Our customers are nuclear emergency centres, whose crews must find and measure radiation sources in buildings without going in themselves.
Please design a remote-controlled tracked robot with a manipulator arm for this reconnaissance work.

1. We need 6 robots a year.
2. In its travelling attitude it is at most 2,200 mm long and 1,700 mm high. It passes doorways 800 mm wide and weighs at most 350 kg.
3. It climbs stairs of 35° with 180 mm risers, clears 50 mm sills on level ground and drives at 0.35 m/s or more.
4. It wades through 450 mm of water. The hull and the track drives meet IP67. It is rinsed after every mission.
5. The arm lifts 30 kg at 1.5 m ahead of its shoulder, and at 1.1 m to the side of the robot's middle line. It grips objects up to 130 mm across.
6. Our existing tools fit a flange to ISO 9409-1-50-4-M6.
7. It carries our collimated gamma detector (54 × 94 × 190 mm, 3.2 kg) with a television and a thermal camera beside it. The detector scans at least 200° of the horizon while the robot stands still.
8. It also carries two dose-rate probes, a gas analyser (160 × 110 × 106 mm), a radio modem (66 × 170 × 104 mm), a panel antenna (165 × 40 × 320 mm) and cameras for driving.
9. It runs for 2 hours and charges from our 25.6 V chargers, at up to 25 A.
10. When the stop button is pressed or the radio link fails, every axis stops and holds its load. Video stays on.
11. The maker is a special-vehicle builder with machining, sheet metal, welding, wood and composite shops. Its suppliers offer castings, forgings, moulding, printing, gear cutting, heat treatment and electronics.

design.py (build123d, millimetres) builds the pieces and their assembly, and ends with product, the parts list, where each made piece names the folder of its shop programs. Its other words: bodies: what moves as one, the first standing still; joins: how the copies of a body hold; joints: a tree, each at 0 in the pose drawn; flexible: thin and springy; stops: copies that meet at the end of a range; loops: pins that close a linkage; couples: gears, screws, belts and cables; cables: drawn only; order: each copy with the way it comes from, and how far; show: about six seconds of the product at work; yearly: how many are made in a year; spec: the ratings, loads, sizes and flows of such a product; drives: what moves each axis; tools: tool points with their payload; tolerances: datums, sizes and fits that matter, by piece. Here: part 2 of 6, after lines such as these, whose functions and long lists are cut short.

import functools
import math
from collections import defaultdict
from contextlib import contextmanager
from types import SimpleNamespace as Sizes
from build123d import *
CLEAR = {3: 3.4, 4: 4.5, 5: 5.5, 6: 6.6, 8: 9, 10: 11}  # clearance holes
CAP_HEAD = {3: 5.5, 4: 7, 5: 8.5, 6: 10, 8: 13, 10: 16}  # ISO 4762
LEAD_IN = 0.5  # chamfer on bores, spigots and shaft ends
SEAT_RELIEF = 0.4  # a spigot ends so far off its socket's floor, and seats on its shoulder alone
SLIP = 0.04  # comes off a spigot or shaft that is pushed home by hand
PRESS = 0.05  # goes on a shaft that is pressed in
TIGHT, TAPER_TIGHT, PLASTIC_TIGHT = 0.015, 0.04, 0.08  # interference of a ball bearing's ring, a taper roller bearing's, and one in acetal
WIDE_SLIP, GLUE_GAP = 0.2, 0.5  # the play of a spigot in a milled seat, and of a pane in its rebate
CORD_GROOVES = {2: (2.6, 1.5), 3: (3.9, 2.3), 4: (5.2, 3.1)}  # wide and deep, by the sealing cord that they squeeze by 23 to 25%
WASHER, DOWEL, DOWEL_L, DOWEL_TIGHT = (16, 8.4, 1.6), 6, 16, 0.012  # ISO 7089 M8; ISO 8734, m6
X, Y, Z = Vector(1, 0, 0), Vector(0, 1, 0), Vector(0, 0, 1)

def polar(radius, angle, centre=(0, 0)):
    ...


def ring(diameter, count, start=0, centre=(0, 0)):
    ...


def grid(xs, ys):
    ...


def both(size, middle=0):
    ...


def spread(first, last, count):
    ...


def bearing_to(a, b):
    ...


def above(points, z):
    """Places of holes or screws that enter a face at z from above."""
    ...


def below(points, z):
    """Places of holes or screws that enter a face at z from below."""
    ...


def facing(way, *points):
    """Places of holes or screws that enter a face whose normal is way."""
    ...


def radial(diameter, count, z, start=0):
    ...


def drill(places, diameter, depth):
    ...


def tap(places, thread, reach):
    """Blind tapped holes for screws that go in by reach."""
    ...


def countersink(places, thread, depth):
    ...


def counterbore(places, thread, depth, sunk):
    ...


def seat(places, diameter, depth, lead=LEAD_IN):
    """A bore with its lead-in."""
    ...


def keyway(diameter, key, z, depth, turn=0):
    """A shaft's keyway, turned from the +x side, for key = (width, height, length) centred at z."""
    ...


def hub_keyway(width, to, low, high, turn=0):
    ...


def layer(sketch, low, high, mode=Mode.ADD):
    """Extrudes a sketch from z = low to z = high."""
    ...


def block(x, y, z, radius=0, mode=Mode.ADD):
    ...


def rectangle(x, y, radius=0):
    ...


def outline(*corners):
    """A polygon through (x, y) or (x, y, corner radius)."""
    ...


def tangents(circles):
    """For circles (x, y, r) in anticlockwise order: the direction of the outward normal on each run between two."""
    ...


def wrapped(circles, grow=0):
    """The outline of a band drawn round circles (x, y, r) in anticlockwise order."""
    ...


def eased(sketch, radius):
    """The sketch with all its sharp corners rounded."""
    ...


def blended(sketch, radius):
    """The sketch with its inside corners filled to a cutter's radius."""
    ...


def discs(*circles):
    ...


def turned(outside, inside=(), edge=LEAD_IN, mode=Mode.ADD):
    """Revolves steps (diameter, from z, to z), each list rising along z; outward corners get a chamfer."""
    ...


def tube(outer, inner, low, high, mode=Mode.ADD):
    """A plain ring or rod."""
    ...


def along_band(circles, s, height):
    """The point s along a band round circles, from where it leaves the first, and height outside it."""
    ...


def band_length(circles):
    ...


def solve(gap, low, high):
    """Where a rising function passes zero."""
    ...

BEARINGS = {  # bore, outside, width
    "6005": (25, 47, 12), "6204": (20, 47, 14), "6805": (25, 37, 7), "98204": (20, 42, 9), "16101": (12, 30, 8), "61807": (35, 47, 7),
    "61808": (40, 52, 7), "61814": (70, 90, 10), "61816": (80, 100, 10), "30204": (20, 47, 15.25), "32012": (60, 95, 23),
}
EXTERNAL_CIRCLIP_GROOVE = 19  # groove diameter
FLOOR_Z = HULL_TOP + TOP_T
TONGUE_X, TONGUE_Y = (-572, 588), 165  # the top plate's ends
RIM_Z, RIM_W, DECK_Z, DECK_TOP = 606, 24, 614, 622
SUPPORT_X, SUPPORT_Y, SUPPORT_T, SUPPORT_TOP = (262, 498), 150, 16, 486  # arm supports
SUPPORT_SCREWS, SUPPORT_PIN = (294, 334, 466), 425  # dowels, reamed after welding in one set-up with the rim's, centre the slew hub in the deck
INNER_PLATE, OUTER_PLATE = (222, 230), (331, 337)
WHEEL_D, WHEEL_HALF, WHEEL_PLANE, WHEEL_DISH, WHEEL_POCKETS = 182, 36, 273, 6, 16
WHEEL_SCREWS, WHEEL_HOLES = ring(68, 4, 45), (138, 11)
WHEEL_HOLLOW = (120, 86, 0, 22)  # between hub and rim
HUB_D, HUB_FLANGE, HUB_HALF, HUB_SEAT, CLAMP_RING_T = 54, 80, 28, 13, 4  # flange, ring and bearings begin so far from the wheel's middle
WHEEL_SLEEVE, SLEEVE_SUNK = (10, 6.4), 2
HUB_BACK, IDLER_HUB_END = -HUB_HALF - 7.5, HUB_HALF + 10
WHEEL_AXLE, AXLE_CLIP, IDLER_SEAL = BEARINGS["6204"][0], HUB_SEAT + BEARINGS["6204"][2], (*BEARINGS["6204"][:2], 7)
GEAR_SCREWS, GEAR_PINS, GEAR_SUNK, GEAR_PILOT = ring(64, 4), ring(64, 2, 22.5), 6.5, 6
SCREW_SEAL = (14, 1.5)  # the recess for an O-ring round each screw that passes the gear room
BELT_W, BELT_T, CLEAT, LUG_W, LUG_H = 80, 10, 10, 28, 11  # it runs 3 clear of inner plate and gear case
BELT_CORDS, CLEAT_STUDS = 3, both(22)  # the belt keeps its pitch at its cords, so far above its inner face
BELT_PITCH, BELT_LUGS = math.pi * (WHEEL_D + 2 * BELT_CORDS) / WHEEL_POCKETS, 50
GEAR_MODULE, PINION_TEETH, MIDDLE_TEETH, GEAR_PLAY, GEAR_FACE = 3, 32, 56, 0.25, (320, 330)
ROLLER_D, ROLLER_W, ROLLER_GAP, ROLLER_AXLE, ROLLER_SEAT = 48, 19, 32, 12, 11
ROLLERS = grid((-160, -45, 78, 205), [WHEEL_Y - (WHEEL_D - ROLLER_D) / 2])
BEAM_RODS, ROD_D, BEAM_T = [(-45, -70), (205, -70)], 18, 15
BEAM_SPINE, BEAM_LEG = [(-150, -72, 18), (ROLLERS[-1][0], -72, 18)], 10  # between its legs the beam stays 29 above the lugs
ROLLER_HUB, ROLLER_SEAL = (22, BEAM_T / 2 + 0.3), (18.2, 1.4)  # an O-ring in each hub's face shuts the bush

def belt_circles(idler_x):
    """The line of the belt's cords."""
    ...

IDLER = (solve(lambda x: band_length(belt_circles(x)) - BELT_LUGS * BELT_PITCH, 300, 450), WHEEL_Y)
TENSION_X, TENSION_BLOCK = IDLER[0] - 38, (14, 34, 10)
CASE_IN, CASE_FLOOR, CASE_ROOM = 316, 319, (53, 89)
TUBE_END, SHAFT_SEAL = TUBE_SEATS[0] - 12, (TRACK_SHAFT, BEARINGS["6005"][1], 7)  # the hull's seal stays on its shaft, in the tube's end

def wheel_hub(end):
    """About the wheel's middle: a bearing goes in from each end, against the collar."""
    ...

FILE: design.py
def make_drive_hub():
    """Its flange passes the gear case's lip seal; every hole in it is blind."""
    end = GEAR_FACE[0] - WHEEL_PLANE
    with BuildPart() as hub:
        wheel_hub(end)
        tap(above(GEAR_SCREWS, end), 6, 8.5)
        drill(above(GEAR_PINS, end), DOWEL, DOWEL_L / 2 + 1)
    return hub.part


def make_idler_hub():
    with BuildPart() as hub:
        wheel_hub(IDLER_HUB_END)
    return hub.part


def make_wheel_half():
    """Its mating face lies on z = 0."""
    web, radius = WHEEL_HALF - WHEEL_DISH, WHEEL_D / 2
    pocket = outline((radius + 4, -15), (radius + 4, 15), (radius - LUG_H - 2, 7, 4.5), (radius - LUG_H - 2, -7, 4.5))
    with BuildPart() as half:
        turned([(WHEEL_D, 0, WHEEL_HALF)], [(HUB_D, 0, HUB_HALF), (HUB_FLANGE + 1, HUB_HALF, web), (WHEEL_D - 26, web, WHEEL_HALF)], 0.8)
        with BuildSketch():
            with PolarLocations(0, WHEEL_POCKETS):
                add(pocket)
        extrude(amount=LUG_W / 2 + 1, mode=Mode.SUBTRACT)
        tube(*WHEEL_HOLLOW, Mode.SUBTRACT)
        drill(above(ring(WHEEL_HOLES[0], WHEEL_POCKETS, 180 / WHEEL_POCKETS), web), WHEEL_HOLES[1], web)
        drill(above(WHEEL_SCREWS, HUB_HALF), WHEEL_SLEEVE[0] + WIDE_SLIP, HUB_HALF)
    return half.part


def make_clamp_ring():
    with BuildPart() as washer:
        tube(HUB_FLANGE, HUB_D + 0.5, 0, CLAMP_RING_T)
        drill(above(WHEEL_SCREWS, CLAMP_RING_T), CLEAR[6], CLAMP_RING_T)
    return washer.part


def tapped_ends(thread, reach, low, high):
    tap([*below([(0, 0)], low), Pos(0, 0, high)], thread, reach)


def make_wheel_axle():
    """The bearings lie between its shoulder, on which the inner lip seal runs, and a circlip."""
    low, high, clip = INNER_PLATE[1], OUTER_PLATE[0], WHEEL_PLANE + AXLE_CLIP
    with BuildPart() as axle:
        turned([(SHAFT_SEAL[0], low, WHEEL_PLANE - AXLE_CLIP), (WHEEL_AXLE, WHEEL_PLANE - AXLE_CLIP, high)])
        tube(WHEEL_AXLE + 1, EXTERNAL_CIRCLIP_GROOVE, clip, clip + 1.3, Mode.SUBTRACT)
        tapped_ends(8, 14, low, high)
        drill([Pos(0, 0, high)], *SCREW_SEAL)
    return axle.part


def make_case_spacer():
    with BuildPart() as spacer:
        turned([(22, INNER_PLATE[1], CASE_IN)])
        tapped_ends(8, 14, INNER_PLATE[1], CASE_IN)
    return spacer.part


def make_beam_rod():
    low, high, beam = INNER_PLATE[1], OUTER_PLATE[0], both(BEAM_T / 2, WHEEL_PLANE)
    with BuildPart() as rod:
        turned([(ROD_D + 2, low, beam[0]), (ROD_D + PRESS, *beam), (ROD_D - 1, beam[1], high)])
        tapped_ends(6, 10, low, high)
    return rod.part


def make_roller_beam():
    with BuildSketch() as shape:
        add(wrapped(BEAM_SPINE))
        for x, y in ROLLERS:
            add(wrapped([(x, y, BEAM_LEG), (max(x, BEAM_SPINE[0][0]), BEAM_SPINE[0][1], BEAM_LEG)]))
    with BuildPart() as beam:
        layer(eased(shape.sketch, 12), *both(BEAM_T / 2))
        drill(above(ROLLERS, BEAM_T / 2), ROLLER_AXLE + 2, BEAM_T)
        drill(above(BEAM_RODS, BEAM_T / 2), ROD_D, BEAM_T)
    return beam.part


def make_roller():
    """Its hub runs beside the beam, above the belt's lugs."""
    (hub, low), high = ROLLER_HUB, ROLLER_GAP / 2 + ROLLER_W
    with BuildPart() as roller:
        turned([(hub, low, ROLLER_GAP / 2), (ROLLER_D, ROLLER_GAP / 2, high)], [(ROLLER_SEAL[0], low, low + ROLLER_SEAL[1]), (ROLLER_SEAT, low + ROLLER_SEAL[1], high)])
    return roller.part


def make_roller_axle():
    """Its ends are knurled for the rollers."""
    end, journal = ROLLER_GAP / 2 + ROLLER_W - 1, ROLLER_HUB[1] + ROLLER_SEAL[1]
    with BuildPart() as axle:
        turned([(ROLLER_SEAT + PLASTIC_TIGHT, -end, -journal), (ROLLER_AXLE - 0.05, -journal, journal), (ROLLER_SEAT + PLASTIC_TIGHT, journal, end)])
    return axle.part


def make_top_roller():
    end, hub = ROLLER_GAP / 2 + ROLLER_W, INNER_PLATE[1] + 0.4 - WHEEL_PLANE
    with BuildPart() as roller:
        turned([(22, hub, -end), (ROLLER_D, -end, -ROLLER_GAP / 2), (22, *both(ROLLER_GAP / 2)), (ROLLER_D, ROLLER_GAP / 2, end)], [(ROLLER_AXLE, hub, end)], 0.8)
    return roller.part


def make_top_axle():
    low, high, shoulder = INNER_PLATE[1], OUTER_PLATE[0], WHEEL_PLANE + ROLLER_GAP / 2 + ROLLER_W + 0.5
    with BuildPart() as axle:
        turned([(ROLLER_AXLE - 0.1, low, shoulder), (16, shoulder, high)])
        tapped_ends(6, 10, low, high)
    return axle.part


def make_tension_block():
    length, width, height = TENSION_BLOCK
    with BuildPart() as stop:
        block(both(length / 2), both(width / 2), (0, height), 3)
        countersink(above(grid([0], both(11)), height), 4, height)
        drill(facing(X, (length / 2, 0, height / 2)), 6, length)
    return stop.part


def make_track_belt():
    """Corded rubber, with riveted cleats outside and a row of drive lugs inside."""
    circles, pitches = belt_circles(IDLER[0]), []
    for k in range(BELT_LUGS):
        foot, cords = (Vector(along_band(circles, BELT_PITCH * (k + BELT_LUGS), height)) for height in (-BELT_CORDS, 0))
        pitches.append((foot, (cords - foot).normalized()))
    with BuildPart() as belt:
        with BuildSketch(Plane.XY.offset(-BELT_W / 2)):
            add(wrapped(circles, BELT_T - BELT_CORDS))
            for foot, out in pitches:
                Polygon(*[foot + Z.cross(out) * u + out * (BELT_T + h) for u, h in ((-12, -3), (-6, CLEAT), (6, CLEAT), (12, -3))], align=None)
            add(wrapped(circles, -BELT_CORDS), mode=Mode.SUBTRACT)
        extrude(amount=BELT_W)
        with BuildSketch(Plane.XY.offset(-LUG_W / 2)):
            for foot, out in pitches:
                Polygon(*[foot + Z.cross(out) * u + out * h for u, h in ((-11, 2), (11, 2), (5, -LUG_H), (-5, -LUG_H))], align=None)
        extrude(amount=LUG_W)
        drill([place for foot, out in pitches for z in CLEAT_STUDS for place in facing(out, foot + out * (BELT_T + CLEAT) + Z * z)], 8, 1.5)  # sunk rivet heads
    return belt.part


# ======================================================================================================================
# Arm. Links are drawn about their joint: x along the link, z toward the robot's right
# ======================================================================================================================
SLEW_X, SHOULDER_AT, UPPER_ARM, FOREARM, FOREARM_RISE, HAND_DROP = 400, (465, 797), 610, 698, 92, 35
UPPER_ANGLE, FOREARM_ANGLE, HAND_ANGLE = 124, -1, -58
CHEEK_T, COVER_T, COVER_WALL, LID_T, LID_LAP, DRUM_GAP = 12, 18, 3, 5, 10, 1.2
TOOTH_PITCH, PITCH_LINE, PULLEY_W, PULLEY_AT, MOTOR_TEETH, MOTOR_PILOT, MOTOR_SHAFT = 5, 0.57, 12, CHEEK_T + 1.5, 20, 38, 10

# Strain wave units, from the rear face on z = 0: the input looks up and the output down. They are made to order as a stack of a steel end wall,
# a high-torque cup set (155 x 42, 135 x 38 or 85 x 27 over circular spline and cup, the spline being the housing's middle ring) and an output flange
# as thick as the wall, with a crossed roller bearing round the cup. Threads, dowels and the O-ring stay within wall and flange; the inside is left out
REDUCER_45 = Sizes(name="45", d=157, cup=42, wall=11, pilot=70, screw=8, rear=ring(120, 8, 22.5), output=124, out=ring(100, 8, 22.5), pins=ring(100, 2, 90), boss=60, shaft=48, bore=32, hub=ring(40, 3), web=10, bolt=20)
REDUCER_40 = Sizes(name="40", d=135, cup=38, wall=10, pilot=56, screw=6, rear=ring(92, 8, 22.5), output=100, out=ring(80, 8, 22.5), pins=ring(80, 2), boss=50, shaft=36, bore=22, hub=ring(29, 3), web=10, bolt=18)
REDUCER_25 = Sizes(name="25", d=85, cup=27, wall=8, pilot=36, screw=5, rear=ring(52, 6), output=66, out=ring(46, 6), pins=ring(46, 2, 90), boss=34, shaft=26, bore=14, hub=ring(20, 3), web=8, bolt=14)
for reducer in (REDUCER_45, REDUCER_40, REDUCER_25):
    reducer.length, reducer.thread = reducer.cup + 2 * reducer.wall, reducer.wall - 0.5
DRUM_SEAL_AT, PIN_SUNK, BOSS_SUNK = -5, 7, 3.5  # the O-ring on a housing; how deep the dowels sit in an output; the recess for its boss
HUB_PIN = DOWEL + 0.03  # oversize, so that it stays tight in any reamed hole of a link's hub
PIN_SLOT = (7.5, HUB_PIN + SLIP, PIN_SUNK + 0.5)  # long, wide and deep: the boss centres each link, and the link's two dowels drive in radial slots of the output
PIN_POSITION = 0.05  # the zone for those dowels' holes, about the boss's seat
# Flat gear motors, from the face on z = 0: the shaft looks up
MOTOR_84 = Sizes(name="Shoulder motor", d=84, length=74, cap=44, screw=5, screws=ring(60, 4, 45))
MOTOR_76, SLEW_MOTOR = (Sizes(name=name, d=76, length=64, cap=36, screw=5, screws=ring(60, 4)) for name in ("Elbow motor", "Slew motor"))
MOTOR_56 = Sizes(name="Wrist motor", d=56, length=50, cap=22, screw=3, screws=[polar(25, angle) for angle in (60, 120, 240, 300)])
PULLEY_KEY, PULLEY_KEY_AT, PULLEY_KEYWAY = (3, 3, 16), 14, (1.8, 1.4)  # its depth in shaft and hub
MOTOR_CAP, MOTOR_TRAVEL, MOTOR_SUNK = 16, 1, 5.5  # each motor slides both ways in slots, to tension its belt


def pulley_radius(teeth):
    return teeth * TOOTH_PITCH / (2 * math.pi)


def belt_stage(teeth, belt_teeth, angle):
    """Where the motor stands, for a belt of so many teeth."""
    return polar(solve(lambda c: band_length([(0, 0, pulley_radius(teeth)), (c, 0, pulley_radius(MOTOR_TEETH))]) - belt_teeth * TOOTH_PITCH, 60, 300), angle)


SLEW = Sizes(name="Slew", reducer=REDUCER_45, motor=SLEW_MOTOR, teeth=50, belt=90, at=belt_stage(50, 90, 180))
SHOULDER = Sizes(name="Shoulder", block="Turret block", reducer=REDUCER_45, motor=MOTOR_84, teeth=50, belt=90, at=belt_stage(50, 90, 237.5), half=55, bearing="61808", edge=5, screw=8, cover_screw=4, way=17)
SHOULDER.cheek = [(0, 0, 86), (-113, -131, 30), (-18, -131, 30)]
SHOULDER.cover = [(x, y, r - 10) for x, y, r in SHOULDER.cheek]
SHOULDER.screws = [(-116, -145), (-18, -145), (-18, -104), (-105, -73)]
SHOULDER.pins, SHOULDER.pin = [(-18, -124.5), (-87, -61)], (10, 24)  # dowels pass the torque from cheek to block, and line up both cheeks
SHOULDER.cover_screws = [polar(66, 135), polar(66, 45), polar(66, -45), (-73, -141)]
ELBOW = Sizes(name="Elbow", block="Elbow block", reducer=REDUCER_40, motor=MOTOR_76, teeth=40, belt=110, at=belt_stage(40, 110, 180), half=51, bearing="61808", edge=5, screw=8, cover_screw=4, way=14)
ELBOW.cheek = [(0, 0, 71), (*ELBOW.at, 63)]
ELBOW.cover = [(0, 0, 58), (*ELBOW.at, 58)]
ELBOW.screws = grid(both(34, ELBOW.at[0]), both(35))
ELBOW.pins, ELBOW.pin = grid([ELBOW.at[0]], both(48)), (8, 24)
ELBOW.cover_screws = grid((-50, -140), both(48)) + [(48, 0), (ELBOW.at[0] - 48, 0)]
WRIST = Sizes(name="Wrist", block="Wrist block", reducer=REDUCER_25, motor=MOTOR_56, teeth=30, belt=82, at=belt_stage(30, 82, 180), half=40, bearing="6805", edge=3, screw=5, cover_screw=3, way=12)
WRIST.cheek = [(*WRIST.at, 43), (17, -17, 26), (17, 17, 26)]
WRIST.cover = [(x, y, r - 7) for x, y, r in WRIST.cheek]
WRIST.screws = grid([-167], both(23)) + grid([-119], both(27))
WRIST.pins, WRIST.pin = grid([WRIST.at[0]], both(34.5)), (5, 16)
WRIST.cover_screws = grid((-42, -102), both(29))
SHOULDER.covers, ELBOW.covers, WRIST.covers = ("Shoulder cover right", "Shoulder cover left"), ("Elbow cover", "Elbow cover left"), ("Wrist cover", "Wrist cover left")
# Frameless resolvers of sizes 35, 27, 21 and 15: outside and bore. They stand out of the left cheeks, under deeper covers
SHOULDER.resolver, ELBOW.resolver, WRIST.resolver, ROLL_RESOLVER = (90, 40), (72, 30), (52, 20), (37, 12)
RESOLVER_L, RESOLVER_SUNK, ROTOR_NOSE = 16, 4, (47, 0.5)  # each rotor's sleeve reaches toward the bearing, clear of the cheek
RESOLVER_OUT = RESOLVER_L - RESOLVER_SUNK
LEFT_COVER_T = COVER_T + RESOLVER_OUT
# Rated and peak N m and degrees a second, at 3,000 rpm through gearhead, belt and reducer, which pass 65%.
# At these speeds the three sets bear 819, 586 and 140 N m on average, and 1,147, 841 and 229 at the peak
SLEW.rating = (240, 480, 15)  # 0.32 N m x 3 x 2.5 x 160
SHOULDER.rating = (810, 1140, 10)  # 0.8 N m x 4.5 x 2.5 x 160
ELBOW.rating = (490, 800, 15)  # 0.64 N m x 3.75 x 2 x 160
WRIST.rating = (130, 220, 20)  # 0.32 N m x 3.75 x 1.5 x 160

SLEW_SEAT = SUPPORT_TOP + CHEEK_T  # the slew reducer stands on this height
SLEW_RIBS, RIB_T, RIB_H, RIB_CROWN = both(86), 12, (20, 80), 40  # before and behind it, two ribs carry the arm's moment across to the supports
RIB_SCREWS = spread(-140, 140, 8)
TURRET_Z, TURRET_D, SLEW_HUB_D = (DECK_TOP + 2, DECK_TOP + 12), 200, 180
TURRET_SCREWS, TURRET_FOOT, TURRET_CORD = ring(164, 8, 22.5), grid((-50, 45), both(16)), 138
TURRET_WAY, LOOM_WAY, TURRET_GLAND = (-8, 37.5), 26, 30  # the loom passes the plate in a sealing insert
LOOM = {"shoulder": (9, 0, -7), "elbow": (9, 0, 2.5), "roll": (8, -8.6, 2.5), "bus": (8, 8.6, 2.5)}  # each cable's diameter and place in the turret's way
SLEW_GUARD, ROLL_GUARD = (30, 28), (ROLL_RESOLVER[1], 10)  # tubes that turn with the links keep the cables off the fast shafts
SLEW_FACE = SLEW_SEAT + REDUCER_45.length
SLEW_GUARD_Z = (SUPPORT_TOP - 20, SLEW_FACE + REDUCER_45.web)
BEAM_X, BEAM_DEPTH, BEAM_WIDTH, BEAM_WALL, BEAM_WAY = (98, UPPER_ARM - 254), (104, 94), 76, 4, 25
HOUSING_FRONT, HOUSING_SOCKET, ELBOW_WAY = 88, (84, 22), (34, 68)
HOUSING_RADIALS = [Rot(0, 0, angle) * Pos(ELBOW.half - 1, 0, -HOUSING_SOCKET[1] / 2) * Rot(0, 90, 0) for angle in spread(-90, 90, 5)]
ELBOW_BACK, ELBOW_CAP, ELBOW_PORT, ELBOW_CAP_SCREWS = -52, (76, 16, 12), 30, grid([0], both(22))  # the domed cap shuts a port for drawing the loom
ELBOW_PLUG = facing(Vector(polar(1, 160)), polar(REDUCER_40.d / 2 + 5.5, 160))[0]  # grease port with its plug screw
ROLL_SEAT, STATOR_AT, STATOR, SHIELD_AT = 69, 31, (70, 51, 18), (11, 21)  # along the forearm from the housing's front
ROLL_FACE, ROLL_WEB = ROLL_SEAT + REDUCER_25.length, 14
ROLL_D, ROLL_COLLAR, ROLL_BEARING = 92, (154, 168), 156  # a second bearing in the collar shares the forearm's moment with the reducer's
BRAKE_SCREWS, BRAKE_L, STATOR_LEAD = ring(53, 3, 60), 22, (31.5, 0)
BRAKE_END, HOLDER_T = SHIELD_AT[0] - BRAKE_L, 5
ROLL_RESOLVER_AT = BRAKE_END - (HOLDER_T + RESOLVER_L) / 2  # it reads the guard tube, and is held by its middle
ROLL_GUARD_Z = (ROLL_RESOLVER_AT - 1, ROLL_FACE + ROLL_WEB)
GUARD_BEARING = ROLL_RESOLVER_AT + RESOLVER_L + 2  # in the rotor shaft's end, it keeps the guard tube true beside the resolver
ROTOR_PILOT = (32, 3)  # a lip centres the rotor shaft on the reducer's input: across and long
FORE_D, FORE_BORE, FORE_TUBE, FORE_SPIGOT, FORE_SCREWS = 76, 68, (ROLL_COLLAR[1] + 2, 375), 60, 6
NECK_BORE, NECK_GROOVE, DRIVER_SCREWS, DRIVER_L = 54, (FORE_TUBE[1] + 3, FORE_TUBE[1] + 14), ring(61, 3), 45
WRIST_BACK, NECK_SCREWS, WRIST_WAY, WRIST_WAY_D = -190, ring(42, 4, 45), 18, 17.5
NECK_PINS = ring(42, 2)  # two dowels pass the roll's torque
NECK_END = FOREARM + WRIST_BACK - HOUSING_FRONT
HAND_NOSE, HAND_FRONT, ACTUATOR_D, ACTUATOR_SEAT, ACTUATOR_SCREWS = 108, 165, 60, 96, grid(both(30), both(30))
TOOL_FACE, TOOL_SCREWS, TOOL_PILOT = 12, ring(50, 4, 45), 31.5  # ISO 9409-1-50-4-M6
BARREL, PALM_Z = (72, 61, 102), (90, 104)
# Each finger rides on a drive link and a guide link of one length, so that the jaws stay parallel. Places are across and along the hand
LINK_PIVOT, GUIDE_OFFSET, LINK_L, LINK_T, LINK_CLOSED, LINK_SWING = (30, 133), (14, -12), 78, 16, -3, 68
LINK_PIN, GUIDE_PIN, LINK_LEVER, LINK_BALL, LINK_PLAY = 8, 6, 15, 6, 0.15
GUIDE_PIVOT = (LINK_PIVOT[0] + GUIDE_OFFSET[0], LINK_PIVOT[1] + GUIDE_OFFSET[1])
LINK_END, LEVER_END = polar(LINK_L, 90 - LINK_CLOSED), polar(LINK_LEVER, 180 + LINK_SWING / 2)
FINGER_W, FINGER_TIP, FINGER_VEE, PALM_HALF = 32, 55, 28, 17  # the tip, and the V that seats round work, ahead of the knuckle
JAW_THREAD, JAW_LEAD, JAW_SCREWS, JAW_STROKE, JAW_SUNK = 12, 3, grid(both(16), [0]), round(-2 * LEVER_END[1], 1), 6
JAW_NUT, NUT_NOTCH, NUT_PAD = both(20), (8.6, 19.2), (8, 2)  # the nut's ends from its notches: it opens with the force that it shuts with; hardened pads bear the levers
JAW_NUT_AT = LINK_PIVOT[1] + LEVER_END[1]
PALM_TOP, STOP_T, STOP_SCREWS = round(JAW_NUT_AT + JAW_NUT[1] + JAW_STROKE, 1), 6, grid(both(8), both(12.5))
HAND_CAMERA_AT, HAND_CLAMP = 112, (50, 60)
REST_SCREWS, REST_DROP = (22, 38), 60


def drum_radius(reducer):
    return reducer.d / 2 + 5.5


def make_reducer_housing(unit):
    face = -unit.length
    with BuildPart() as housing:
        turned([(unit.d, face + 2, 0), (unit.pilot - SLIP, 0, 3)],
               [(unit.output + 0.4, face + 2, face + 8), (unit.output + 8.4, face + 8, face + 16), (unit.shaft + 14.4, face + 16, face + 22.2), (unit.shaft + 0.4, face + 22.2, 3)], 0.3)
        tube(unit.d + 1, unit.d - 3.6, *both(2, DRUM_SEAL_AT), Mode.SUBTRACT)
        drill(above(unit.rear, 0), unit.screw, unit.thread)
    return housing.part


def make_reducer_output(unit):
    face, (length, width, depth) = -unit.length, PIN_SLOT
    with BuildSketch() as slots:
        with Locations(*[Pos(*pin) * Rot(0, 0, bearing_to((0, 0), pin)) for pin in unit.pins]):
            SlotOverall(length, width)
    with BuildPart() as output:
        turned([(unit.boss - SLIP, face - 3, face), (unit.output, face, face + 8.2), (unit.output + 8, face + 8.2, face + 15.8)], [(unit.shaft + 0.4, face - 3, face + 15.8)], 0.3)
        drill(below(unit.out, face), unit.screw, unit.thread)
        layer(slots.sketch, face, face + depth, Mode.SUBTRACT)
    return output.part


def make_reducer_input(unit):
    face = -unit.length
    with BuildPart() as shaft:
        turned([(unit.shaft, face + 1, face + 16.2), (unit.shaft + 14, face + 16.2, face + 22), (unit.shaft, face + 22, PULLEY_AT)], [(unit.bore, face + 1, PULLEY_AT)], 0.3)
        drill(above(unit.hub, PULLEY_AT), 3, 8)
    return shaft.part


def make_flat_motor(motor):
    with BuildPart() as case:
        turned([(motor.cap, -motor.length - MOTOR_CAP, -motor.length), (motor.d - 3, -motor.length, -26), (motor.d, -26, 0), (MOTOR_PILOT - SLIP, 0, 3)], edge=0.8)  # resolver, brake and motor, gearhead
        drill([Pos(0, 0, 3)], MOTOR_SHAFT + 0.2, 8)
        tube(20.4, 0, -13.2, -4.8, Mode.SUBTRACT)
        drill(above(motor.screws, 0), motor.screw, 11)
    return case.part


def make_flat_motor_shaft():
    with BuildPart() as shaft:
        turned([(20, -13, -5), (MOTOR_SHAFT, -5, PULLEY_AT + PULLEY_W - 1)])
        block((MOTOR_SHAFT / 2 - 1, MOTOR_SHAFT), both(5), (4, 30), mode=Mode.SUBTRACT)
        keyway(MOTOR_SHAFT, PULLEY_KEY, PULLEY_KEY_AT, PULLEY_KEYWAY[0], 180)
    return shaft.part


def toothed_rim(teeth, flange=0):
    """A 5 mm GT rim for a 9 mm belt."""
    radius = pulley_radius(teeth) - PITCH_LINE
    layer(outline(*[polar(radius - depth, (k + turn) * 360 / teeth) for k in range(teeth) for turn, depth in ((-0.34, 0), (-0.2, 2.1), (0.2, 2.1), (0.34, 0))]), flange, PULLEY_W - flange)
    for low in (0, PULLEY_W - flange) if flange else ():
        tube(2 * radius + 5, 0, low, low + flange)


def make_motor_pulley():
    with BuildPart() as pulley:
        toothed_rim(MOTOR_TEETH, 1)
        tube(22, 0, -9.5, 0)
        drill([Pos(0, 0, PULLEY_W)], MOTOR_SHAFT, 30)
        drill(radial(22, 1, -5), 4, 8)
        hub_keyway(PULLEY_KEY[0], MOTOR_SHAFT / 2 + PULLEY_KEYWAY[1], -10, PULLEY_W, 180)
    return pulley.part


def make_reducer_pulley(joint):
    with BuildPart() as pulley:
        toothed_rim(joint.teeth)
        drill([Pos(0, 0, PULLEY_W)], 2 * pulley_radius(joint.teeth) - 12, PULLEY_W - 4)
        drill([Pos(0, 0, 4)], joint.reducer.bore, 4)
        drill(above(joint.reducer.hub, 4), 3.2, 4)
    return pulley.part


def make_toothed_belt(joint):
    """Its motor end lies along +x."""
    circles = [(0, 0, pulley_radius(joint.teeth)), (math.hypot(*joint.at), 0, pulley_radius(MOTOR_TEETH))]
    phase = math.radians(tangents(circles)[0]) * circles[0][2] % TOOTH_PITCH
    tooth = ((-1.6, 0), (-0.8, 1.8), (0.8, 1.8), (1.6, 0))
    with BuildPart() as belt:
        layer(wrapped(circles, 1.2), -4.5, 4.5)
        layer(outline(*[along_band(circles, (k + joint.belt) * TOOTH_PITCH - phase + s, -PITCH_LINE - depth) for k in range(joint.belt) for s, depth in tooth]), -4.5, 4.5, Mode.SUBTRACT)
    return belt.part


def motor_slots(joint, points, width):
    """Slots along the belt, at points about the motor's axis."""
    with BuildSketch() as slots:
        with Locations(*[(x + joint.at[0], y + joint.at[1]) for x, y in points]):
            SlotCenterToCenter(2 * MOTOR_TRAVEL, width, rotation=bearing_to((0, 0), joint.at))
    return slots.sketch


def drive_face(joint):
    """Seats and screw holes of a reducer and its motor, which stand under a plate on z = 0."""
    seat(below([(0, 0)], 0), joint.reducer.pilot, CHEEK_T)
    countersink(above(joint.reducer.rear, CHEEK_T), joint.reducer.screw, CHEEK_T)
    layer(motor_slots(joint, [(0, 0)], MOTOR_PILOT + 0.4), 0, CHEEK_T, Mode.SUBTRACT)
    layer(motor_slots(joint, joint.motor.screws, CLEAR[joint.motor.screw] + 0.3), 0, CHEEK_T, Mode.SUBTRACT)
    layer(motor_slots(joint, joint.motor.screws, CAP_HEAD[joint.motor.screw] + 1.1), CHEEK_T - MOTOR_SUNK, CHEEK_T, Mode.SUBTRACT)


def right_cheek(joint):
    with BuildPart() as cheek:
        layer(wrapped(joint.cheek), 0, CHEEK_T)
        fillet(cheek.edges().group_by(Axis.Z)[-1], 3)
        drive_face(joint)
        countersink(above(joint.screws, CHEEK_T), joint.screw, CHEEK_T)
        drill(above(joint.pins, CHEEK_T), joint.pin[0], CHEEK_T)
        drill(above(joint.cover_screws, CHEEK_T), joint.cover_screw, CHEEK_T)
    return cheek.part


def left_cheek(joint):
    outside, width = BEARINGS[joint.bearing][1:]
    with BuildPart() as cheek:
        layer(wrapped(joint.cheek), -CHEEK_T, 0)
        fillet(cheek.edges().group_by(Axis.Z)[0], 3)
        seat([Pos()], outside - TIGHT, width)
        drill([Pos()], outside - 3, CHEEK_T)
        seat(below([(0, 0)], -CHEEK_T), joint.resolver[0], RESOLVER_SUNK)
        layer(wrapped([(*polar(reach, bearing_to(joint.at, (0, 0)), joint.at), joint.way) for reach in (-4, joint.motor.d / 2 - 13)]), -CHEEK_T, 0, Mode.SUBTRACT)  # cable way
        countersink(below(joint.screws, -CHEEK_T), joint.screw, CHEEK_T)
        drill(above(joint.pins, 0), joint.pin[0], CHEEK_T)
        drill(above(joint.cover_screws, 0), joint.cover_screw, CHEEK_T)
    return cheek.part


def belt_cover(joint, depth=COVER_T):
    with BuildSketch() as room:
        add(wrapped(joint.cover, -COVER_WALL))
        for screw in joint.cover_screws:  # bosses
            add(wrapped([(*polar(reach, bearing_to(nearest_on_axis(joint, screw), screw), screw), 1.5 * joint.cover_screw) for reach in (0, 14)]), mode=Mode.SUBTRACT)
    with BuildPart() as cover:
        layer(wrapped(joint.cover), 0, depth)
        fillet(cover.edges().group_by(Axis.Z)[-1], joint.edge)
        layer(eased(room.sketch, 3.5), 0, depth - COVER_WALL, Mode.SUBTRACT)
        countersink(above(joint.cover_screws, depth), joint.cover_screw, depth)
    return cover.part


def nearest_on_axis(joint, point):
    share = min(1, max(0, Vector(point).dot(Vector(joint.at)) / Vector(joint.at).length ** 2))
    return joint.at[0] * share, joint.at[1] * share


def fork_block(joint, shape):
    """What stands between two cheeks, with the motor lying across it."""
    layer(shape, -joint.half, joint.half)
    seat(above([joint.at], joint.half), joint.motor.d + 2 * MOTOR_TRAVEL + 0.4, 2 * joint.half)
    tap(above(joint.screws, joint.half) + below(joint.screws, -joint.half), joint.screw, cheek_screw(joint) - CHEEK_T)
    drill(above(joint.pins, joint.half) + below(joint.pins, -joint.half), joint.pin[0], joint.pin[1] / 2 + 1)


def cheek_screw(joint):
    return 25 if joint.screw == 8 else 20


def drum(joint, room, lid_screws):
    """Hollows the link that turns between two cheeks: reducer on the right, cable room and lid on the left."""
    unit, face = joint.reducer, joint.half - 1
    web = joint.half - unit.length
    seat([Pos(0, 0, face)], unit.d + DRUM_GAP, face - web)
    seat([Pos(0, 0, web)], unit.boss, unit.web)
    layer(room(0), -face, web - unit.web, Mode.SUBTRACT)
    layer(room(LID_LAP + 0.2), -face, LID_T - face, Mode.SUBTRACT)
    drill(above(unit.out, web), CLEAR[unit.screw], unit.web)
    drill(above(unit.pins, web), DOWEL, unit.web)
    tap(below(lid_screws, LID_T - face), 4, 7)


def trunnion_way(joint):
    return BEARINGS[joint.bearing][0] - 7


def trunnion_mouth(joint):
    return min(trunnion_way(joint), joint.resolver[1] - 3)


def make_loom_bush(way):
    """Lines each end of a trunnion, where the loom bends away."""
    with BuildPart() as bush:
        turned([(way + PLASTIC_TIGHT / 2, -10, 0), (way + 3, 0, 1)], [(way - 1.5, -10, 1)], edge=0.3)
    return bush.part


def drum_lid(joint, room, lid_screws):
    """Its outer face lies on z = 0; the hollow trunnion points down, through the bearing and the resolver."""
    bore, rotor = BEARINGS[joint.bearing][0], joint.resolver[1]
    end, shoulder = -1 - CHEEK_T - RESOLVER_OUT, RESOLVER_SUNK + ROTOR_NOSE[1] - CHEEK_T - 1
    with BuildPart() as lid:
        layer(room(LID_LAP), 0, LID_T)
        turned([(bore, shoulder if rotor < bore else end, 1)])
        if rotor < bore:
            turned([(rotor, end, shoulder + 1)])
        tube(bore + 3.5, 0, -1, 0)
        seat(below([(0, 0)], end), trunnion_mouth(joint), LID_T - end)
        drill([Pos(0, 0, LID_T)], trunnion_way(joint), LID_T - shoulder - 2)
        countersink(below(lid_screws, 0), 4, LID_T)
    return lid.part


def shoulder_room(grow):
    return discs((0, 0, REDUCER_45.d / 2 - 8 + grow))


def elbow_room(grow):
    return wrapped([(0, 0, REDUCER_40.d / 2 - 8), (*ELBOW_WAY, 18)], grow)


def wrist_room(grow):
    with BuildSketch() as room:
        add(discs((0, 0, REDUCER_25.d / 2 - 8 + grow)))
        add(rectangle((-66 - grow, 84 + grow), (-60 - grow, -9 + grow), 10 + grow))
    return eased(room.sketch, 16 - grow)


SHOULDER.room, SHOULDER.lid_screws = shoulder_room, ring(REDUCER_45.d - 6, 6, 30)
ELBOW.room, ELBOW.lid_screws = elbow_room, [polar(REDUCER_40.d / 2 - 3, angle) for angle in (0, 140, 215, 290)] + [polar(23, 20, ELBOW_WAY)]
WRIST.room, WRIST.lid_screws = wrist_room, [(-71, -35), (-20, -65), (55, -65), (55, -4), (0, REDUCER_25.d / 2 - 3)]

def make_slew_plate():
    """Seen from below, about the slew axis."""
    with BuildPart() as plate:
        ends = [x - SLEW_X for x in SUPPORT_X]
        y = SUPPORT_Y + SUPPORT_T + 6
        layer(outline((ends[1], y, 8), (ends[0], y, 8), (SLEW.at[0] - 44, 40, 20), (SLEW.at[0] - 44, -40, 20), (ends[0], -y, 8), (ends[1], -y, 8)), 0, CHEEK_T)
        drive_face(SLEW)
        countersink(above(grid(SLEW_RIBS, RIB_SCREWS), CHEEK_T), 6, CHEEK_T)
        drill(above(grid([x - SLEW_X for x in SUPPORT_SCREWS], both(SUPPORT_Y + SUPPORT_T / 2)), CHEEK_T), CLEAR[8], CHEEK_T)
        drill(above(grid([SUPPORT_PIN - SLEW_X], both(SUPPORT_Y + SUPPORT_T / 2)), CHEEK_T), DOWEL, CHEEK_T)
    return plate.part


def make_slew_rib():
    """Its foot lies on y = 0; x is the robot's y."""
    end, (low, high) = SUPPORT_Y + SUPPORT_T, RIB_H
    with BuildPart() as rib:
        layer(outline((-end, 0), (end, 0), (end, low, 6), (RIB_CROWN, high, 40), (-RIB_CROWN, high, 40), (-end, low, 6)), *both(RIB_T / 2))
        tap(facing(-Y, *[(y, 0, 0) for y in RIB_SCREWS]), 6, 13)
    return rib.part


def make_slew_hub():
    low, web, high = SLEW_FACE, SLEW_FACE + REDUCER_45.web, TURRET_Z[0]
    with BuildPart() as hub:
        turned([(132, low, high - 16), (SLEW_HUB_D, high - 16, high)], [(REDUCER_45.boss, low, low + BOSS_SUNK), (SLEW_GUARD[0] + SLIP, low + BOSS_SUNK, web), (122, web, high)])
        tube(SLEW_HUB_D + 1, SLEW_HUB_D - 3.8, DECK_Z + 2, DECK_Z + 6, Mode.SUBTRACT)
        drill(above(REDUCER_45.out, web), CLEAR[8], REDUCER_45.web)
        drill(above(REDUCER_45.pins, web), DOWEL, REDUCER_45.web)
        drill(above(TURRET_SCREWS, high), 8, 16)
    return hub.part


def make_slew_guard():
    with BuildPart() as guard:
        tube(*SLEW_GUARD, *SLEW_GUARD_Z)
    return guard.part


def make_turret_plate():
    width, depth = CORD_GROOVES[3]
    with BuildPart() as plate:
        tube(TURRET_D, 0, *TURRET_Z)
        tube(TURRET_CORD + width, TURRET_CORD - width, TURRET_Z[0], TURRET_Z[0] + depth, Mode.SUBTRACT)
        countersink(above(TURRET_SCREWS, TURRET_Z[1]), 8, 10)
        drill(below(TURRET_FOOT, TURRET_Z[0]), CLEAR[10], 10)
        seat(below([TURRET_WAY], TURRET_Z[0]), TURRET_GLAND, 10)
    return plate.part


def make_turret_gland():
    with BuildPart() as insert:
        tube(TURRET_GLAND + 1.6, 0, *TURRET_Z)
        for diameter, x, y in LOOM.values():
            drill([Pos(x, y, TURRET_Z[1])], diameter - 0.2, 10)
    return insert.part


def make_turret_block():
    foot, axis = TURRET_Z[1] - SHOULDER_AT[1], SLEW_X - SHOULDER_AT[0]
    with BuildSketch() as shape:
        add(outline((axis - 65, foot), (axis + 60, foot), (axis + 60, -70), (-70, -42), (-108, -56, 10), (axis - 65, -105, 30)))
        add(discs((0, 0, drum_radius(REDUCER_45) + 3)), mode=Mode.SUBTRACT)
    with BuildPart() as turret:
        fork_block(SHOULDER, shape.sketch)
        tap(facing(-Y, *[(axis + x, foot, z) for x, z in TURRET_FOOT]), 10, 15)
        drill(facing(-Y, (axis + TURRET_WAY[0], foot, -TURRET_WAY[1])), LOOM_WAY, 14)
    return turret.part


SHOULDER_WAY = facing(X, (BEAM_X[0], 0, -BEAM_WAY))


def make_shoulder_hub():
    with BuildPart() as hub:
        turned([(2 * drum_radius(REDUCER_45), *both(SHOULDER.half - 1))])
        drum(SHOULDER, SHOULDER.room, SHOULDER.lid_screws)
        drill(SHOULDER_WAY, LOOM_WAY, 36)
    return hub.part


def make_shoulder_saddle():
    """Welded between the hub and the arm's box."""
    with BuildSketch() as shape:
        add(rectangle((0, BEAM_X[0]), both(BEAM_DEPTH[0] / 2 + 3), 3))
        add(discs((0, 0, drum_radius(REDUCER_45))), mode=Mode.SUBTRACT)
    with BuildPart() as saddle:
        layer(shape.sketch, *both(BEAM_WIDTH / 2 + 3))
        drill(SHOULDER_WAY, LOOM_WAY, 36)
    return saddle.part


def make_arm_shell():
    """One half of the tapered box: a folded channel whose open side lies on z = 0."""
    def channel(inset, radius):
        root, tip = (depth / 2 - inset for depth in BEAM_DEPTH)
        with BuildPart(mode=Mode.PRIVATE) as solid:
            layer(outline((-10, -root), (length + 10, -tip), (length + 10, tip), (-10, root)), 0, BEAM_WIDTH / 2 - inset)
            fillet(solid.edges().group_by(Axis.Z)[-1].sort_by(SortBy.LENGTH)[-2:], radius)
        return solid.part

    length = BEAM_X[1] - BEAM_X[0]
    with BuildPart() as shell:
        add(channel(0, 6 + BEAM_WALL))
        add(channel(BEAM_WALL, 6), mode=Mode.SUBTRACT)
        block((0, length), both(BEAM_DEPTH[0]), (0, BEAM_WIDTH), mode=Mode.INTERSECT)
    return shell.part


def make_elbow_block():
    back = BEAM_X[1] - UPPER_ARM
    with BuildPart() as fork:
        fork_block(ELBOW, rectangle((back, -155), both(57), 4))
        drill(facing(-X, (back, 0, -BEAM_WAY - 2)), LOOM_WAY, 22)
    return fork.part


FOREARM_AXIS = Location(Plane((HOUSING_FRONT, FOREARM_RISE, 0), x_dir=Y, z_dir=X))
ELBOW_CAP_AT = FOREARM_AXIS * Pos(0, 0, ELBOW_BACK - HOUSING_FRONT) * Rot(180, 0, 0)


def make_elbow_housing():
    face, radius = ELBOW.half - 1, drum_radius(REDUCER_40)
    with BuildSketch() as side:
        add(wrapped([(0, 0, radius), (HOUSING_FRONT - 6, FOREARM_RISE - face - 4, 6), (HOUSING_FRONT - 6, FOREARM_RISE, 6)]))
        add(rectangle((ELBOW_BACK, HOUSING_FRONT), (FOREARM_RISE - face - 4, FOREARM_RISE + face + 6)))
        fillet(side.vertices().sort_by_distance((ELBOW_BACK, FOREARM_RISE - face, 0))[0], 6.5)
    with BuildSketch(Plane.YZ.offset(-radius)) as front:
        with Locations((FOREARM_RISE, 0)):
            Circle(face)
            Rectangle(200, 2 * face, align=(Align.MAX, Align.CENTER))
    with BuildPart() as housing:
        layer(side.sketch, -face, face)
        extrude(front.sketch, radius + HOUSING_FRONT, mode=Mode.INTERSECT)
        drum(ELBOW, ELBOW.room, ELBOW.lid_screws)
        seat([FOREARM_AXIS], *HOUSING_SOCKET)
        drill([FOREARM_AXIS], 60, 57)
        seat([ELBOW_CAP_AT], ELBOW_PORT, HOUSING_FRONT - ELBOW_BACK)
        tap([ELBOW_CAP_AT * place for place in above(ELBOW_CAP_SCREWS, 0)], 4, 9)
        drill([ELBOW_PLUG], 5, 8)
        countersink([FOREARM_AXIS * place for place in HOUSING_RADIALS], 5, 9)
    return housing.part


def make_elbow_cap():
    diameter, height, edge = ELBOW_CAP
    with BuildPart() as cap:
        tube(diameter, 0, 0, height)
        fillet(cap.edges().group_by(Axis.Z)[-1], edge)
        turned([(ELBOW_PORT - WIDE_SLIP, -4, 1)])
        countersink(above(ELBOW_CAP_SCREWS, height), 4, height)
    return cap.part


def make_motor_tube():
    low, flange, (collar, high) = SEAT_RELIEF - HOUSING_SOCKET[1], ROLL_SEAT - CHEEK_T, ROLL_COLLAR
    with BuildPart() as sleeve:
        turned([(HOUSING_SOCKET[0] - SLIP, low, 0), (100, 0, 9), (ROLL_D, 9, collar), (98, collar, high)],
               [(STATOR[0] + 1, low, SHIELD_AT[1]), (STATOR[0] + 0.06, SHIELD_AT[1], STATOR_AT + STATOR[2]), (67, STATOR_AT + STATOR[2], flange), (REDUCER_25.pilot, flange, ROLL_SEAT),
                (REDUCER_25.d + DRUM_GAP, ROLL_SEAT, ROLL_BEARING - 0.5), (BEARINGS["61814"][1] + 0.03, ROLL_BEARING - 0.5, high)])
        countersink(below(REDUCER_25.rear, flange), 5, CHEEK_T)
        drill([place * Pos(0, 0, HOUSING_SOCKET[0] / 2 + 1 - ELBOW.half) for place in HOUSING_RADIALS], 5, 8)
        tap(facing(-X, *[(-ROLL_D / 2, 0, z) for z in REST_SCREWS]), 4, 6)
    return sleeve.part


def make_rest_bar():
    """A skid under the forearm, for stowing."""
    with BuildPart() as bar:
        block(both(18), (12, 134), (0, 10), 4)
        block(both(18), (12, 48), (10, REST_DROP - ROLL_D / 2), 4)
        countersink(below(grid([0], REST_SCREWS), 0), 4, REST_DROP)
    return bar.part


def make_roll_stator():
    outer, inner, stack = STATOR
    with BuildPart() as stator:
        turned([(outer - 5, -5, 0), (outer, 0, stack), (outer - 5, stack, stack + 5)], [(inner + 2, -5, 0), (inner, 0, stack), (inner + 2, stack, stack + 5)], 0)
        with Locations((0, 0, stack / 2)):
            with PolarLocations(inner / 2, 18):
                Box(2.4, 1.2, stack, mode=Mode.SUBTRACT)
    return stator.part


def make_rotor_shaft():
    end, rotor = ROLL_SEAT - PULLEY_AT, (STATOR_AT - 2, STATOR_AT + STATOR[2] + 2)
    outside, width = BEARINGS["16101"][1:]
    low, shoulder, lip = GUARD_BEARING - LEAD_IN, GUARD_BEARING + width, end + ROTOR_PILOT[1]
    with BuildPart() as shaft:
        turned([(BEARINGS["61807"][0] - SLIP, low, SHIELD_AT[0]), (BEARINGS["61807"][0] + TIGHT, SHIELD_AT[0], SHIELD_AT[1] - 2), (38, SHIELD_AT[1] - 2, rotor[0]), (39.97, *rotor), (41, rotor[1], end), (ROTOR_PILOT[0], end, lip)],
               [(outside + 0.03, low, shoulder), (28, shoulder, end - 4), (REDUCER_25.bore, end - 4, end), (REDUCER_25.shaft + SLIP, end, lip)])
        drill(above(REDUCER_25.hub, end), CLEAR[3], 4)
    return shaft.part


def make_roll_shield():
    low, high = SHIELD_AT
    with BuildPart() as shield:
        turned([(STATOR[0] + 1 + PRESS, low, high)], [(44, low, low + 1), (BEARINGS["61807"][1], low + 1, high)])
        drill(above(BRAKE_SCREWS, high), 3, high - low)
        drill(above([STATOR_LEAD], high), CLEAR[5], high - low)
    return shield.part


def make_ring_brake():
    with BuildPart() as brake:
        turned([(58.5, -BRAKE_L, 0)], [(40.4, -BRAKE_L, -8.2), (46.4, -8.2, -3.8), (40.4, -3.8, 0)])
        drill(above(BRAKE_SCREWS, 0), 3.2, BRAKE_L)
    return brake.part


def make_ring_brake_disc():
    with BuildPart() as disc:
        turned([(40, -14, -8), (46, -8, -4), (40, -4, -1)], [(35, -14, -1)], 0)
    return disc.part


def make_resolver_holder():
    with BuildSketch() as shape:
        add(wrapped([(*screw, 4) for screw in BRAKE_SCREWS]))
        Circle(ROLL_RESOLVER[0] / 2 + 2.5)
    with BuildPart() as holder:
        layer(blended(shape.sketch, 4), -HOLDER_T, 0)
        drill([Pos()], ROLL_RESOLVER[0], HOLDER_T)
        drill(above(BRAKE_SCREWS, 0), CLEAR[3], HOLDER_T)
    return holder.part


def make_roll_guard():
    with BuildPart() as guard:
        tube(*ROLL_GUARD, *ROLL_GUARD_Z)
    return guard.part


def make_forearm_flange():
    low, web, high = ROLL_FACE, ROLL_FACE + ROLL_WEB, FORE_TUBE[0] + FORE_SPIGOT
    journal, _, width = BEARINGS["61814"]
    with BuildPart() as flange:
        turned([(journal - 1, low, ROLL_BEARING), (journal + TIGHT, ROLL_BEARING, ROLL_BEARING + width), (FORE_D, ROLL_BEARING + width, FORE_TUBE[0]), (FORE_BORE - SLIP, FORE_TUBE[0], high)])
        seat(below([(0, 0)], low), REDUCER_25.boss, BOSS_SUNK)
        seat(below([(0, 0)], low + BOSS_SUNK), ROLL_GUARD[0] + SLIP, ROLL_WEB - BOSS_SUNK)
        seat([Pos(0, 0, high)], 56, high - web)
        drill(above(REDUCER_25.out, web), CLEAR[5], ROLL_WEB)
        drill(above(REDUCER_25.pins, web), DOWEL, ROLL_WEB)
        drill(radial(FORE_BORE, FORE_SCREWS, FORE_ROWS[0], 30), 5, 7)
    return flange.part


FORE_ROWS = (FORE_TUBE[0] + 18, FORE_TUBE[1] - 10)  # the long spigots bear the moment, and these screws the torque
FORE_RADIALS = [place for z in FORE_ROWS for place in radial(FORE_D, FORE_SCREWS, z, 30)]


def make_forearm_tube():
    with BuildPart() as forearm:
        turned([(FORE_D, *FORE_TUBE)], [(FORE_BORE, *FORE_TUBE)])
        countersink(FORE_RADIALS, 5, 5)
    return forearm.part


def make_wrist_neck():
    low = FORE_TUBE[1] - FORE_SPIGOT
    with BuildPart() as neck:
        turned([(FORE_BORE - SLIP, low, FORE_TUBE[1]), (FORE_D + 4, FORE_TUBE[1], NECK_GROOVE[0]), (FORE_BORE - 2, *NECK_GROOVE), (FORE_D + 4, NECK_GROOVE[1], NECK_END)], edge=0.8)
        seat(below([(0, 0)], low), NECK_BORE, NECK_END - 8 - low)
        drill(above(NECK_PINS, NECK_END), 8, 8)
        drill(above(NECK_SCREWS, NECK_END), CLEAR[6], 8)
        drill(above([(0, -WRIST_WAY)], NECK_END), WRIST_WAY_D, 8)
        drill(radial(FORE_BORE, FORE_SCREWS, FORE_ROWS[1], 30), 5, 8)
        tap(below(DRIVER_SCREWS, low), 3, 7)
    return neck.part


def make_forearm_driver():
    """Its flange lies on z = 0."""
    with BuildPart() as case:
        turned([(NECK_BORE, -DRIVER_L, -3), (FORE_BORE - 1, -3, 0)])
        drill(above(DRIVER_SCREWS, 0), CLEAR[3], 3)
    return case.part


def make_wrist_block():
    with BuildPart() as fork:
        fork_block(WRIST, outline((WRIST_BACK, -40), (-110, -40, 6), (-110, 40, 6), (WRIST_BACK, 40)))
        tap(facing(-X, *[(WRIST_BACK, y, z) for y, z in NECK_SCREWS]), 6, 10)
        drill(facing(-X, (WRIST_BACK, 0, -WRIST_WAY)), WRIST_WAY_D, 24)
        drill(facing(-X, *[(WRIST_BACK, y, z) for y, z in NECK_PINS]), 8, 12)
    return fork.part


HAND_AXIS = Location(Plane((HAND_FRONT, -HAND_DROP, 0), x_dir=Y, z_dir=X))


def make_wrist_body():
    face, upper, lower = WRIST.half - 1, 41 - HAND_DROP, -41 - HAND_DROP
    with BuildSketch() as side:
        add(outline((-113, upper, 10), (-80, lower, 14), (HAND_NOSE, lower), (HAND_NOSE, upper)))
        add(discs((0, 0, drum_radius(REDUCER_25))))
    with BuildPart() as body:
        layer(blended(side.sketch, 12), -face, face)
        extrude(HAND_AXIS * rectangle(both(41), both(face), 14), HAND_NOSE - HAND_FRONT, dir=X)
        drum(WRIST, WRIST.room, WRIST.lid_screws)
        seat([HAND_AXIS], ACTUATOR_D + 0.2, ACTUATOR_SEAT)
        tap([HAND_AXIS * place for place in above(ACTUATOR_SCREWS, 0)], 5, 8)
    return body.part


def make_roll_actuator():
    with BuildPart() as case:
        block(both(36), both(36), (0, 6), 6)
        turned([(ACTUATOR_D - 4, -66, -20), (ACTUATOR_D, -20, 1)])
        drill([Pos(0, 0, 6)], 14, 72)
        drill([Pos(0, 0, 6)], 44.4, 10)
        tube(52.4, 0, -10.2, -3.8, Mode.SUBTRACT)
        countersink(above(ACTUATOR_SCREWS, 6), 5, 6)
    return case.part


def make_roll_actuator_output():
    with BuildPart() as output:
        turned([(52, -10, -4), (44, -4, 6.4), (63, 6.4, TOOL_FACE + 3)], [(14, -10, TOOL_FACE - 1), (TOOL_PILOT, TOOL_FACE - 1, TOOL_FACE + 3)], 0.3)
        drill(above(TOOL_SCREWS, TOOL_FACE + 3), 6, 8.6)
        drill(above(ring(50, 1), TOOL_FACE + 3), DOWEL, 6)  # the standard's pin hole
    return output.part


BARREL_RADIALS, BARREL_LEAD = radial(BARREL[0], 4, BARREL[2] - 6, 45), 34


def make_gripper_barrel():
    outside, bore, end = BARREL
    low = TOOL_FACE + 3
    with BuildPart() as barrel:
        turned([(TOOL_PILOT - SLIP, low - 3, low), (outside, low, end)], [(18, low - 3, low + 5), (bore, low + 5, end)])
        drill(above(TOOL_SCREWS, low + 5), CLEAR[6], 5)
        countersink(BARREL_RADIALS, 4, 7)
        drill(radial(outside, 1, BARREL_LEAD), 8, 7)
    return barrel.part


def make_jaw_motor():
    with BuildPart() as case:
        turned([(30, -56, -46), (40, -46, -22), (42, -22, 0), (22 - SLIP, 0, 3)])
        drill([Pos(0, 0, 3)], JAW_THREAD + 0.2, 8)
        tube(20.4, 0, -11.2, -4.8, Mode.SUBTRACT)
        drill(above(JAW_SCREWS, 0), 5, 13)
    return case.part


def make_jaw_screw():
    with BuildPart() as spindle:
        turned([(20, -11, -5), (JAW_THREAD, -5, PALM_TOP - PALM_Z[0] - 1)])
    return spindle.part


def make_palm():
    """Two cheeks, between which the nut slides and the links turn."""
    low, floor = PALM_Z
    with BuildPart() as palm:
        turned([(BARREL[1] - SLIP, low, BARREL[2]), (BARREL[0], BARREL[2], floor)], edge=0)
        for half, top in ((GUIDE_PIVOT[0] + 8, GUIDE_PIVOT[1] + 8), (LINK_PIVOT[0] + 10, LINK_PIVOT[1] + 10), (15, PALM_TOP)):
            block(both(half), both(PALM_HALF), (floor, top), 3)
        block(both(BARREL[0]), both(LINK_T / 2 + LINK_PLAY), (floor, PALM_TOP), mode=Mode.SUBTRACT)
        drill([Pos(0, 0, floor)], JAW_THREAD + 1, floor - low)
        seat(below([(0, 0)], low), 22, 4)
        counterbore(above(JAW_SCREWS, floor), 5, floor - low, JAW_SUNK)
        tap(radial(BARREL[1], 4, BARREL[2] - 6, 45), 4, 6.5)
        tap(above(STOP_SCREWS, PALM_TOP), 4, 10)
        for (x, z), pin in ((LINK_PIVOT, LINK_PIN), (GUIDE_PIVOT, GUIDE_PIN)):
            drill(facing(Y, *[(side, PALM_HALF, z) for side in both(x)]), pin, 2 * PALM_HALF)
    return palm.part


def make_nut_stop():
    with BuildPart() as stop:
        block(both(15), both(PALM_HALF), (0, STOP_T), 3)
        drill(above(STOP_SCREWS, STOP_T), CLEAR[4], STOP_T)
    return stop.part


def make_jaw_nut():
    """Its notches take the links' levers; the thread runs along y."""
    with BuildPart() as nut:
        block(both(NUT_NOTCH[1]), JAW_NUT, both(LINK_T / 2))
        for side in (-1, 1):
            block((side * NUT_NOTCH[0], side * 25), both(LINK_BALL + 0.05 + NUT_PAD[1]), both(LINK_T / 2), 2.5, Mode.SUBTRACT)
        drill(facing(Y, (0, JAW_NUT[1], 0)), JAW_THREAD, JAW_NUT[1] - JAW_NUT[0])
    return nut.part


def make_nut_pad():
    with BuildPart() as pad:
        block(both(NUT_PAD[0] / 2), both(LINK_T / 2 - 0.2), both(NUT_PAD[1] / 2))
    return pad.part


def link_bar(eye, half):
    """From a pin at the origin to one at the link's end."""
    with BuildSketch() as bar:
        add(discs((0, 0, eye), (*LINK_END, eye)))
        add(Rot(0, 0, -LINK_CLOSED) * rectangle(both(half), (0, LINK_L)))
    return bar.sketch


def make_drive_link():
    with BuildSketch() as shape:
        add(link_bar(8.5, 6.5))
        add(discs((*LEVER_END, LINK_BALL)))
        add(Rot(0, 0, bearing_to((0, 0), LEVER_END)) * rectangle((0, LINK_LEVER), both(2)))
    with BuildPart() as link:
        layer(blended(shape.sketch, 2.6), *both(LINK_T / 2))
        drill(above([(0, 0), LINK_END], LINK_T / 2), LINK_PIN + 0.1, LINK_T)
    return link.part


def make_guide_link():
    with BuildPart() as link:
        layer(blended(link_bar(6, 4), 5), *both(LINK_T / 2))
        drill(above([(0, 0), LINK_END], LINK_T / 2), GUIDE_PIN + 0.1, LINK_T)
    return link.part


FINGER_EDGE = round(0.1 - LINK_PIVOT[0] - LINK_END[0], 1)


def make_finger():
    """About its knuckle, pointing along y; the gripping edge lies toward -x."""
    edge, (back, rear), width = FINGER_EDGE, GUIDE_OFFSET, both(FINGER_W / 2)
    with BuildPart() as finger:
        layer(outline((edge, -4, 3), (0, rear - 7, 8), (back + 7, rear - 7, 6), (back + 7, 0, 12), (edge + 8, FINGER_TIP, 3), (edge, FINGER_TIP),
                      (edge, FINGER_VEE + 12), (edge + 7, FINGER_VEE, 3.2), (edge, FINGER_VEE - 12)), *width)
        layer(discs(*[(edge - 2, y, 3.2) for y in (4, 10, FINGER_TIP - 10, FINGER_TIP - 4)]), *width, Mode.SUBTRACT)  # serrations
        block((edge - 1, back + 8), (rear - 8, 10), both(LINK_T / 2 + LINK_PLAY), mode=Mode.SUBTRACT)
        drill([Pos(0, 0, width[1])], LINK_PIN, FINGER_W)
        drill([Pos(*GUIDE_OFFSET, width[1])], GUIDE_PIN, FINGER_W)
    return finger.part


def make_camera_clamp():
    radius = BARREL[0] / 2
    with BuildSketch() as shape:
        add(discs((0, 0, radius + 5), (HAND_CAMERA_AT, 0, 14)))
        add(rectangle((-radius - 18, HAND_CAMERA_AT), both(8)))
    with BuildPart() as clamp:
        layer(blended(shape.sketch, 6), *HAND_CLAMP)
        drill([Pos(0, 0, HAND_CLAMP[1])], 2 * radius, 10)
        block((-radius - 20, 0), both(2), HAND_CLAMP, mode=Mode.SUBTRACT)
        drill([Pos(HAND_CAMERA_AT, 0, HAND_CLAMP[1])], 16, 10)
        drill([CLAMP_SCREW], CLEAR[4], 8)
        drill([CLAMP_SCREW], 4, 16)
        drill([CAMERA_SCREW], 4, 7)
    return clamp.part


CLAMP_SCREW = facing(Y, (-BARREL[0] / 2 - 12, 8, sum(HAND_CLAMP) / 2))[0]
CAMERA_SCREW = facing(X, (HAND_CAMERA_AT + 14, 0, sum(HAND_CLAMP) / 2))[0]


def make_hand_camera():
    with BuildPart() as camera:
        turned([(12, -92, -78), (26, -78, 0), (16, 0, 12)], edge=1)
        drill([Pos(0, 0, 12)], 11, 2)
    return camera.part


def make_resolver_ring(outside, bore, rotor):
    gap = round(bore + 0.42 * (outside - bore))
    with BuildPart() as half:
        if rotor:
            tube(gap - 1, bore + SLIP, 0, RESOLVER_L - 1)
            tube(min(gap - 1, ROTOR_NOSE[0]), bore + SLIP, 0, RESOLVER_L + ROTOR_NOSE[1])
        else:
            turned([(outside - SLIP, 0, RESOLVER_L)], [(gap, 0, RESOLVER_L)], 0.3)
    return half.part


def make_shoulder_cheek_right():
    return right_cheek(SHOULDER)


def make_shoulder_cheek_left():
    return left_cheek(SHOULDER)


def make_shoulder_cover_right():
    return belt_cover(SHOULDER)


def make_shoulder_cover_left():
    return mirror(belt_cover(SHOULDER, LEFT_COVER_T), Plane.XZ)


def make_shoulder_lid():
    return drum_lid(SHOULDER, SHOULDER.room, SHOULDER.lid_screws)


def make_elbow_cheek_right():
    return right_cheek(ELBOW)


def make_elbow_cheek_left():
    return left_cheek(ELBOW)


def make_elbow_cover():
    return belt_cover(ELBOW)


def make_elbow_cover_left():
    return belt_cover(ELBOW, LEFT_COVER_T)


def make_elbow_lid():
    return drum_lid(ELBOW, ELBOW.room, ELBOW.lid_screws)


def make_wrist_cheek_right():
    return right_cheek(WRIST)


def make_wrist_cheek_left():
    return left_cheek(WRIST)


def make_wrist_cover():
    return belt_cover(WRIST)


def make_wrist_cover_left():
    return belt_cover(WRIST, LEFT_COVER_T)


def make_wrist_lid():
    return drum_lid(WRIST, WRIST.room, WRIST.lid_screws)


# ======================================================================================================================
# Rear platform and sensor head. Side plates are drawn in x and height
# ======================================================================================================================
PLATFORM_TOP, PLINTH_X, PLINTH_TOP, PLINTH_Y, PLINTH_T = FLOOR_Z + 8, (-544, -206), 352, 120, 6
PLINTH_HALF = TONGUE_Y - 22
PLINTH_LINE = [(PLINTH_X[0], PLATFORM_TOP + 2.45), (PLINTH_X[0] + 44, PLINTH_TOP - PLINTH_T / 2), (PLINTH_X[1], PLINTH_TOP - PLINTH_T / 2), (PLINTH_X[1], PLATFORM_TOP)]
PAN_X, BASE_TOP, BASE_HALF, BASE_CEILING = -360, 400, (116, 108), 390
BASE_SCREWS, BASE_SUNK, BASE_CUT = grid(both(72), both(97)), 9, 30
PLATFORM_GLANDS = grid([PAN_X], both(12))  # they close the hull: plinth and yoke foot flood in wading, and drain
PEDESTAL_D, YOKE_Z, YOKE_FLOOR = 180, 438, 446
YOKE_SCREWS = grid(both(36), both(58))
YOKE_X, YOKE_TOP, YOKE_R, YOKE_T = (-488, -238), 758, 110, 3
YOKE_STEP, YOKE_WELL, YOKE_WALL = (-292, 462), 472, -305
YOKE_IN, CHEEK_IN, CHEEK_OUT, FRAME_T, SKIN_T = 102, 108, 152, 5, 2.5
TILT_AT = (-400, 668)
# Toward the mast the controller narrows the tilt, so that the case keeps off deck and mast, and 15 or more off the cables: pan to each side, and the tilt allowed up to there
# It also keeps the case as far off the rear belts: while a rear track unit stands more than 80 degrees up, the head pans beyond 30 to that side only at a tilt of 15 or more
HEAD_LIMITS = {45: (-30, 60), 75: (-30, 45), 110: (-30, 30), 150: (20, 25)}
CASE_HALF, CASE_SIDE_T, CASE_FRONT, CASE_TOP, CASE_CHIN = 98, 5, -190, 90, -62
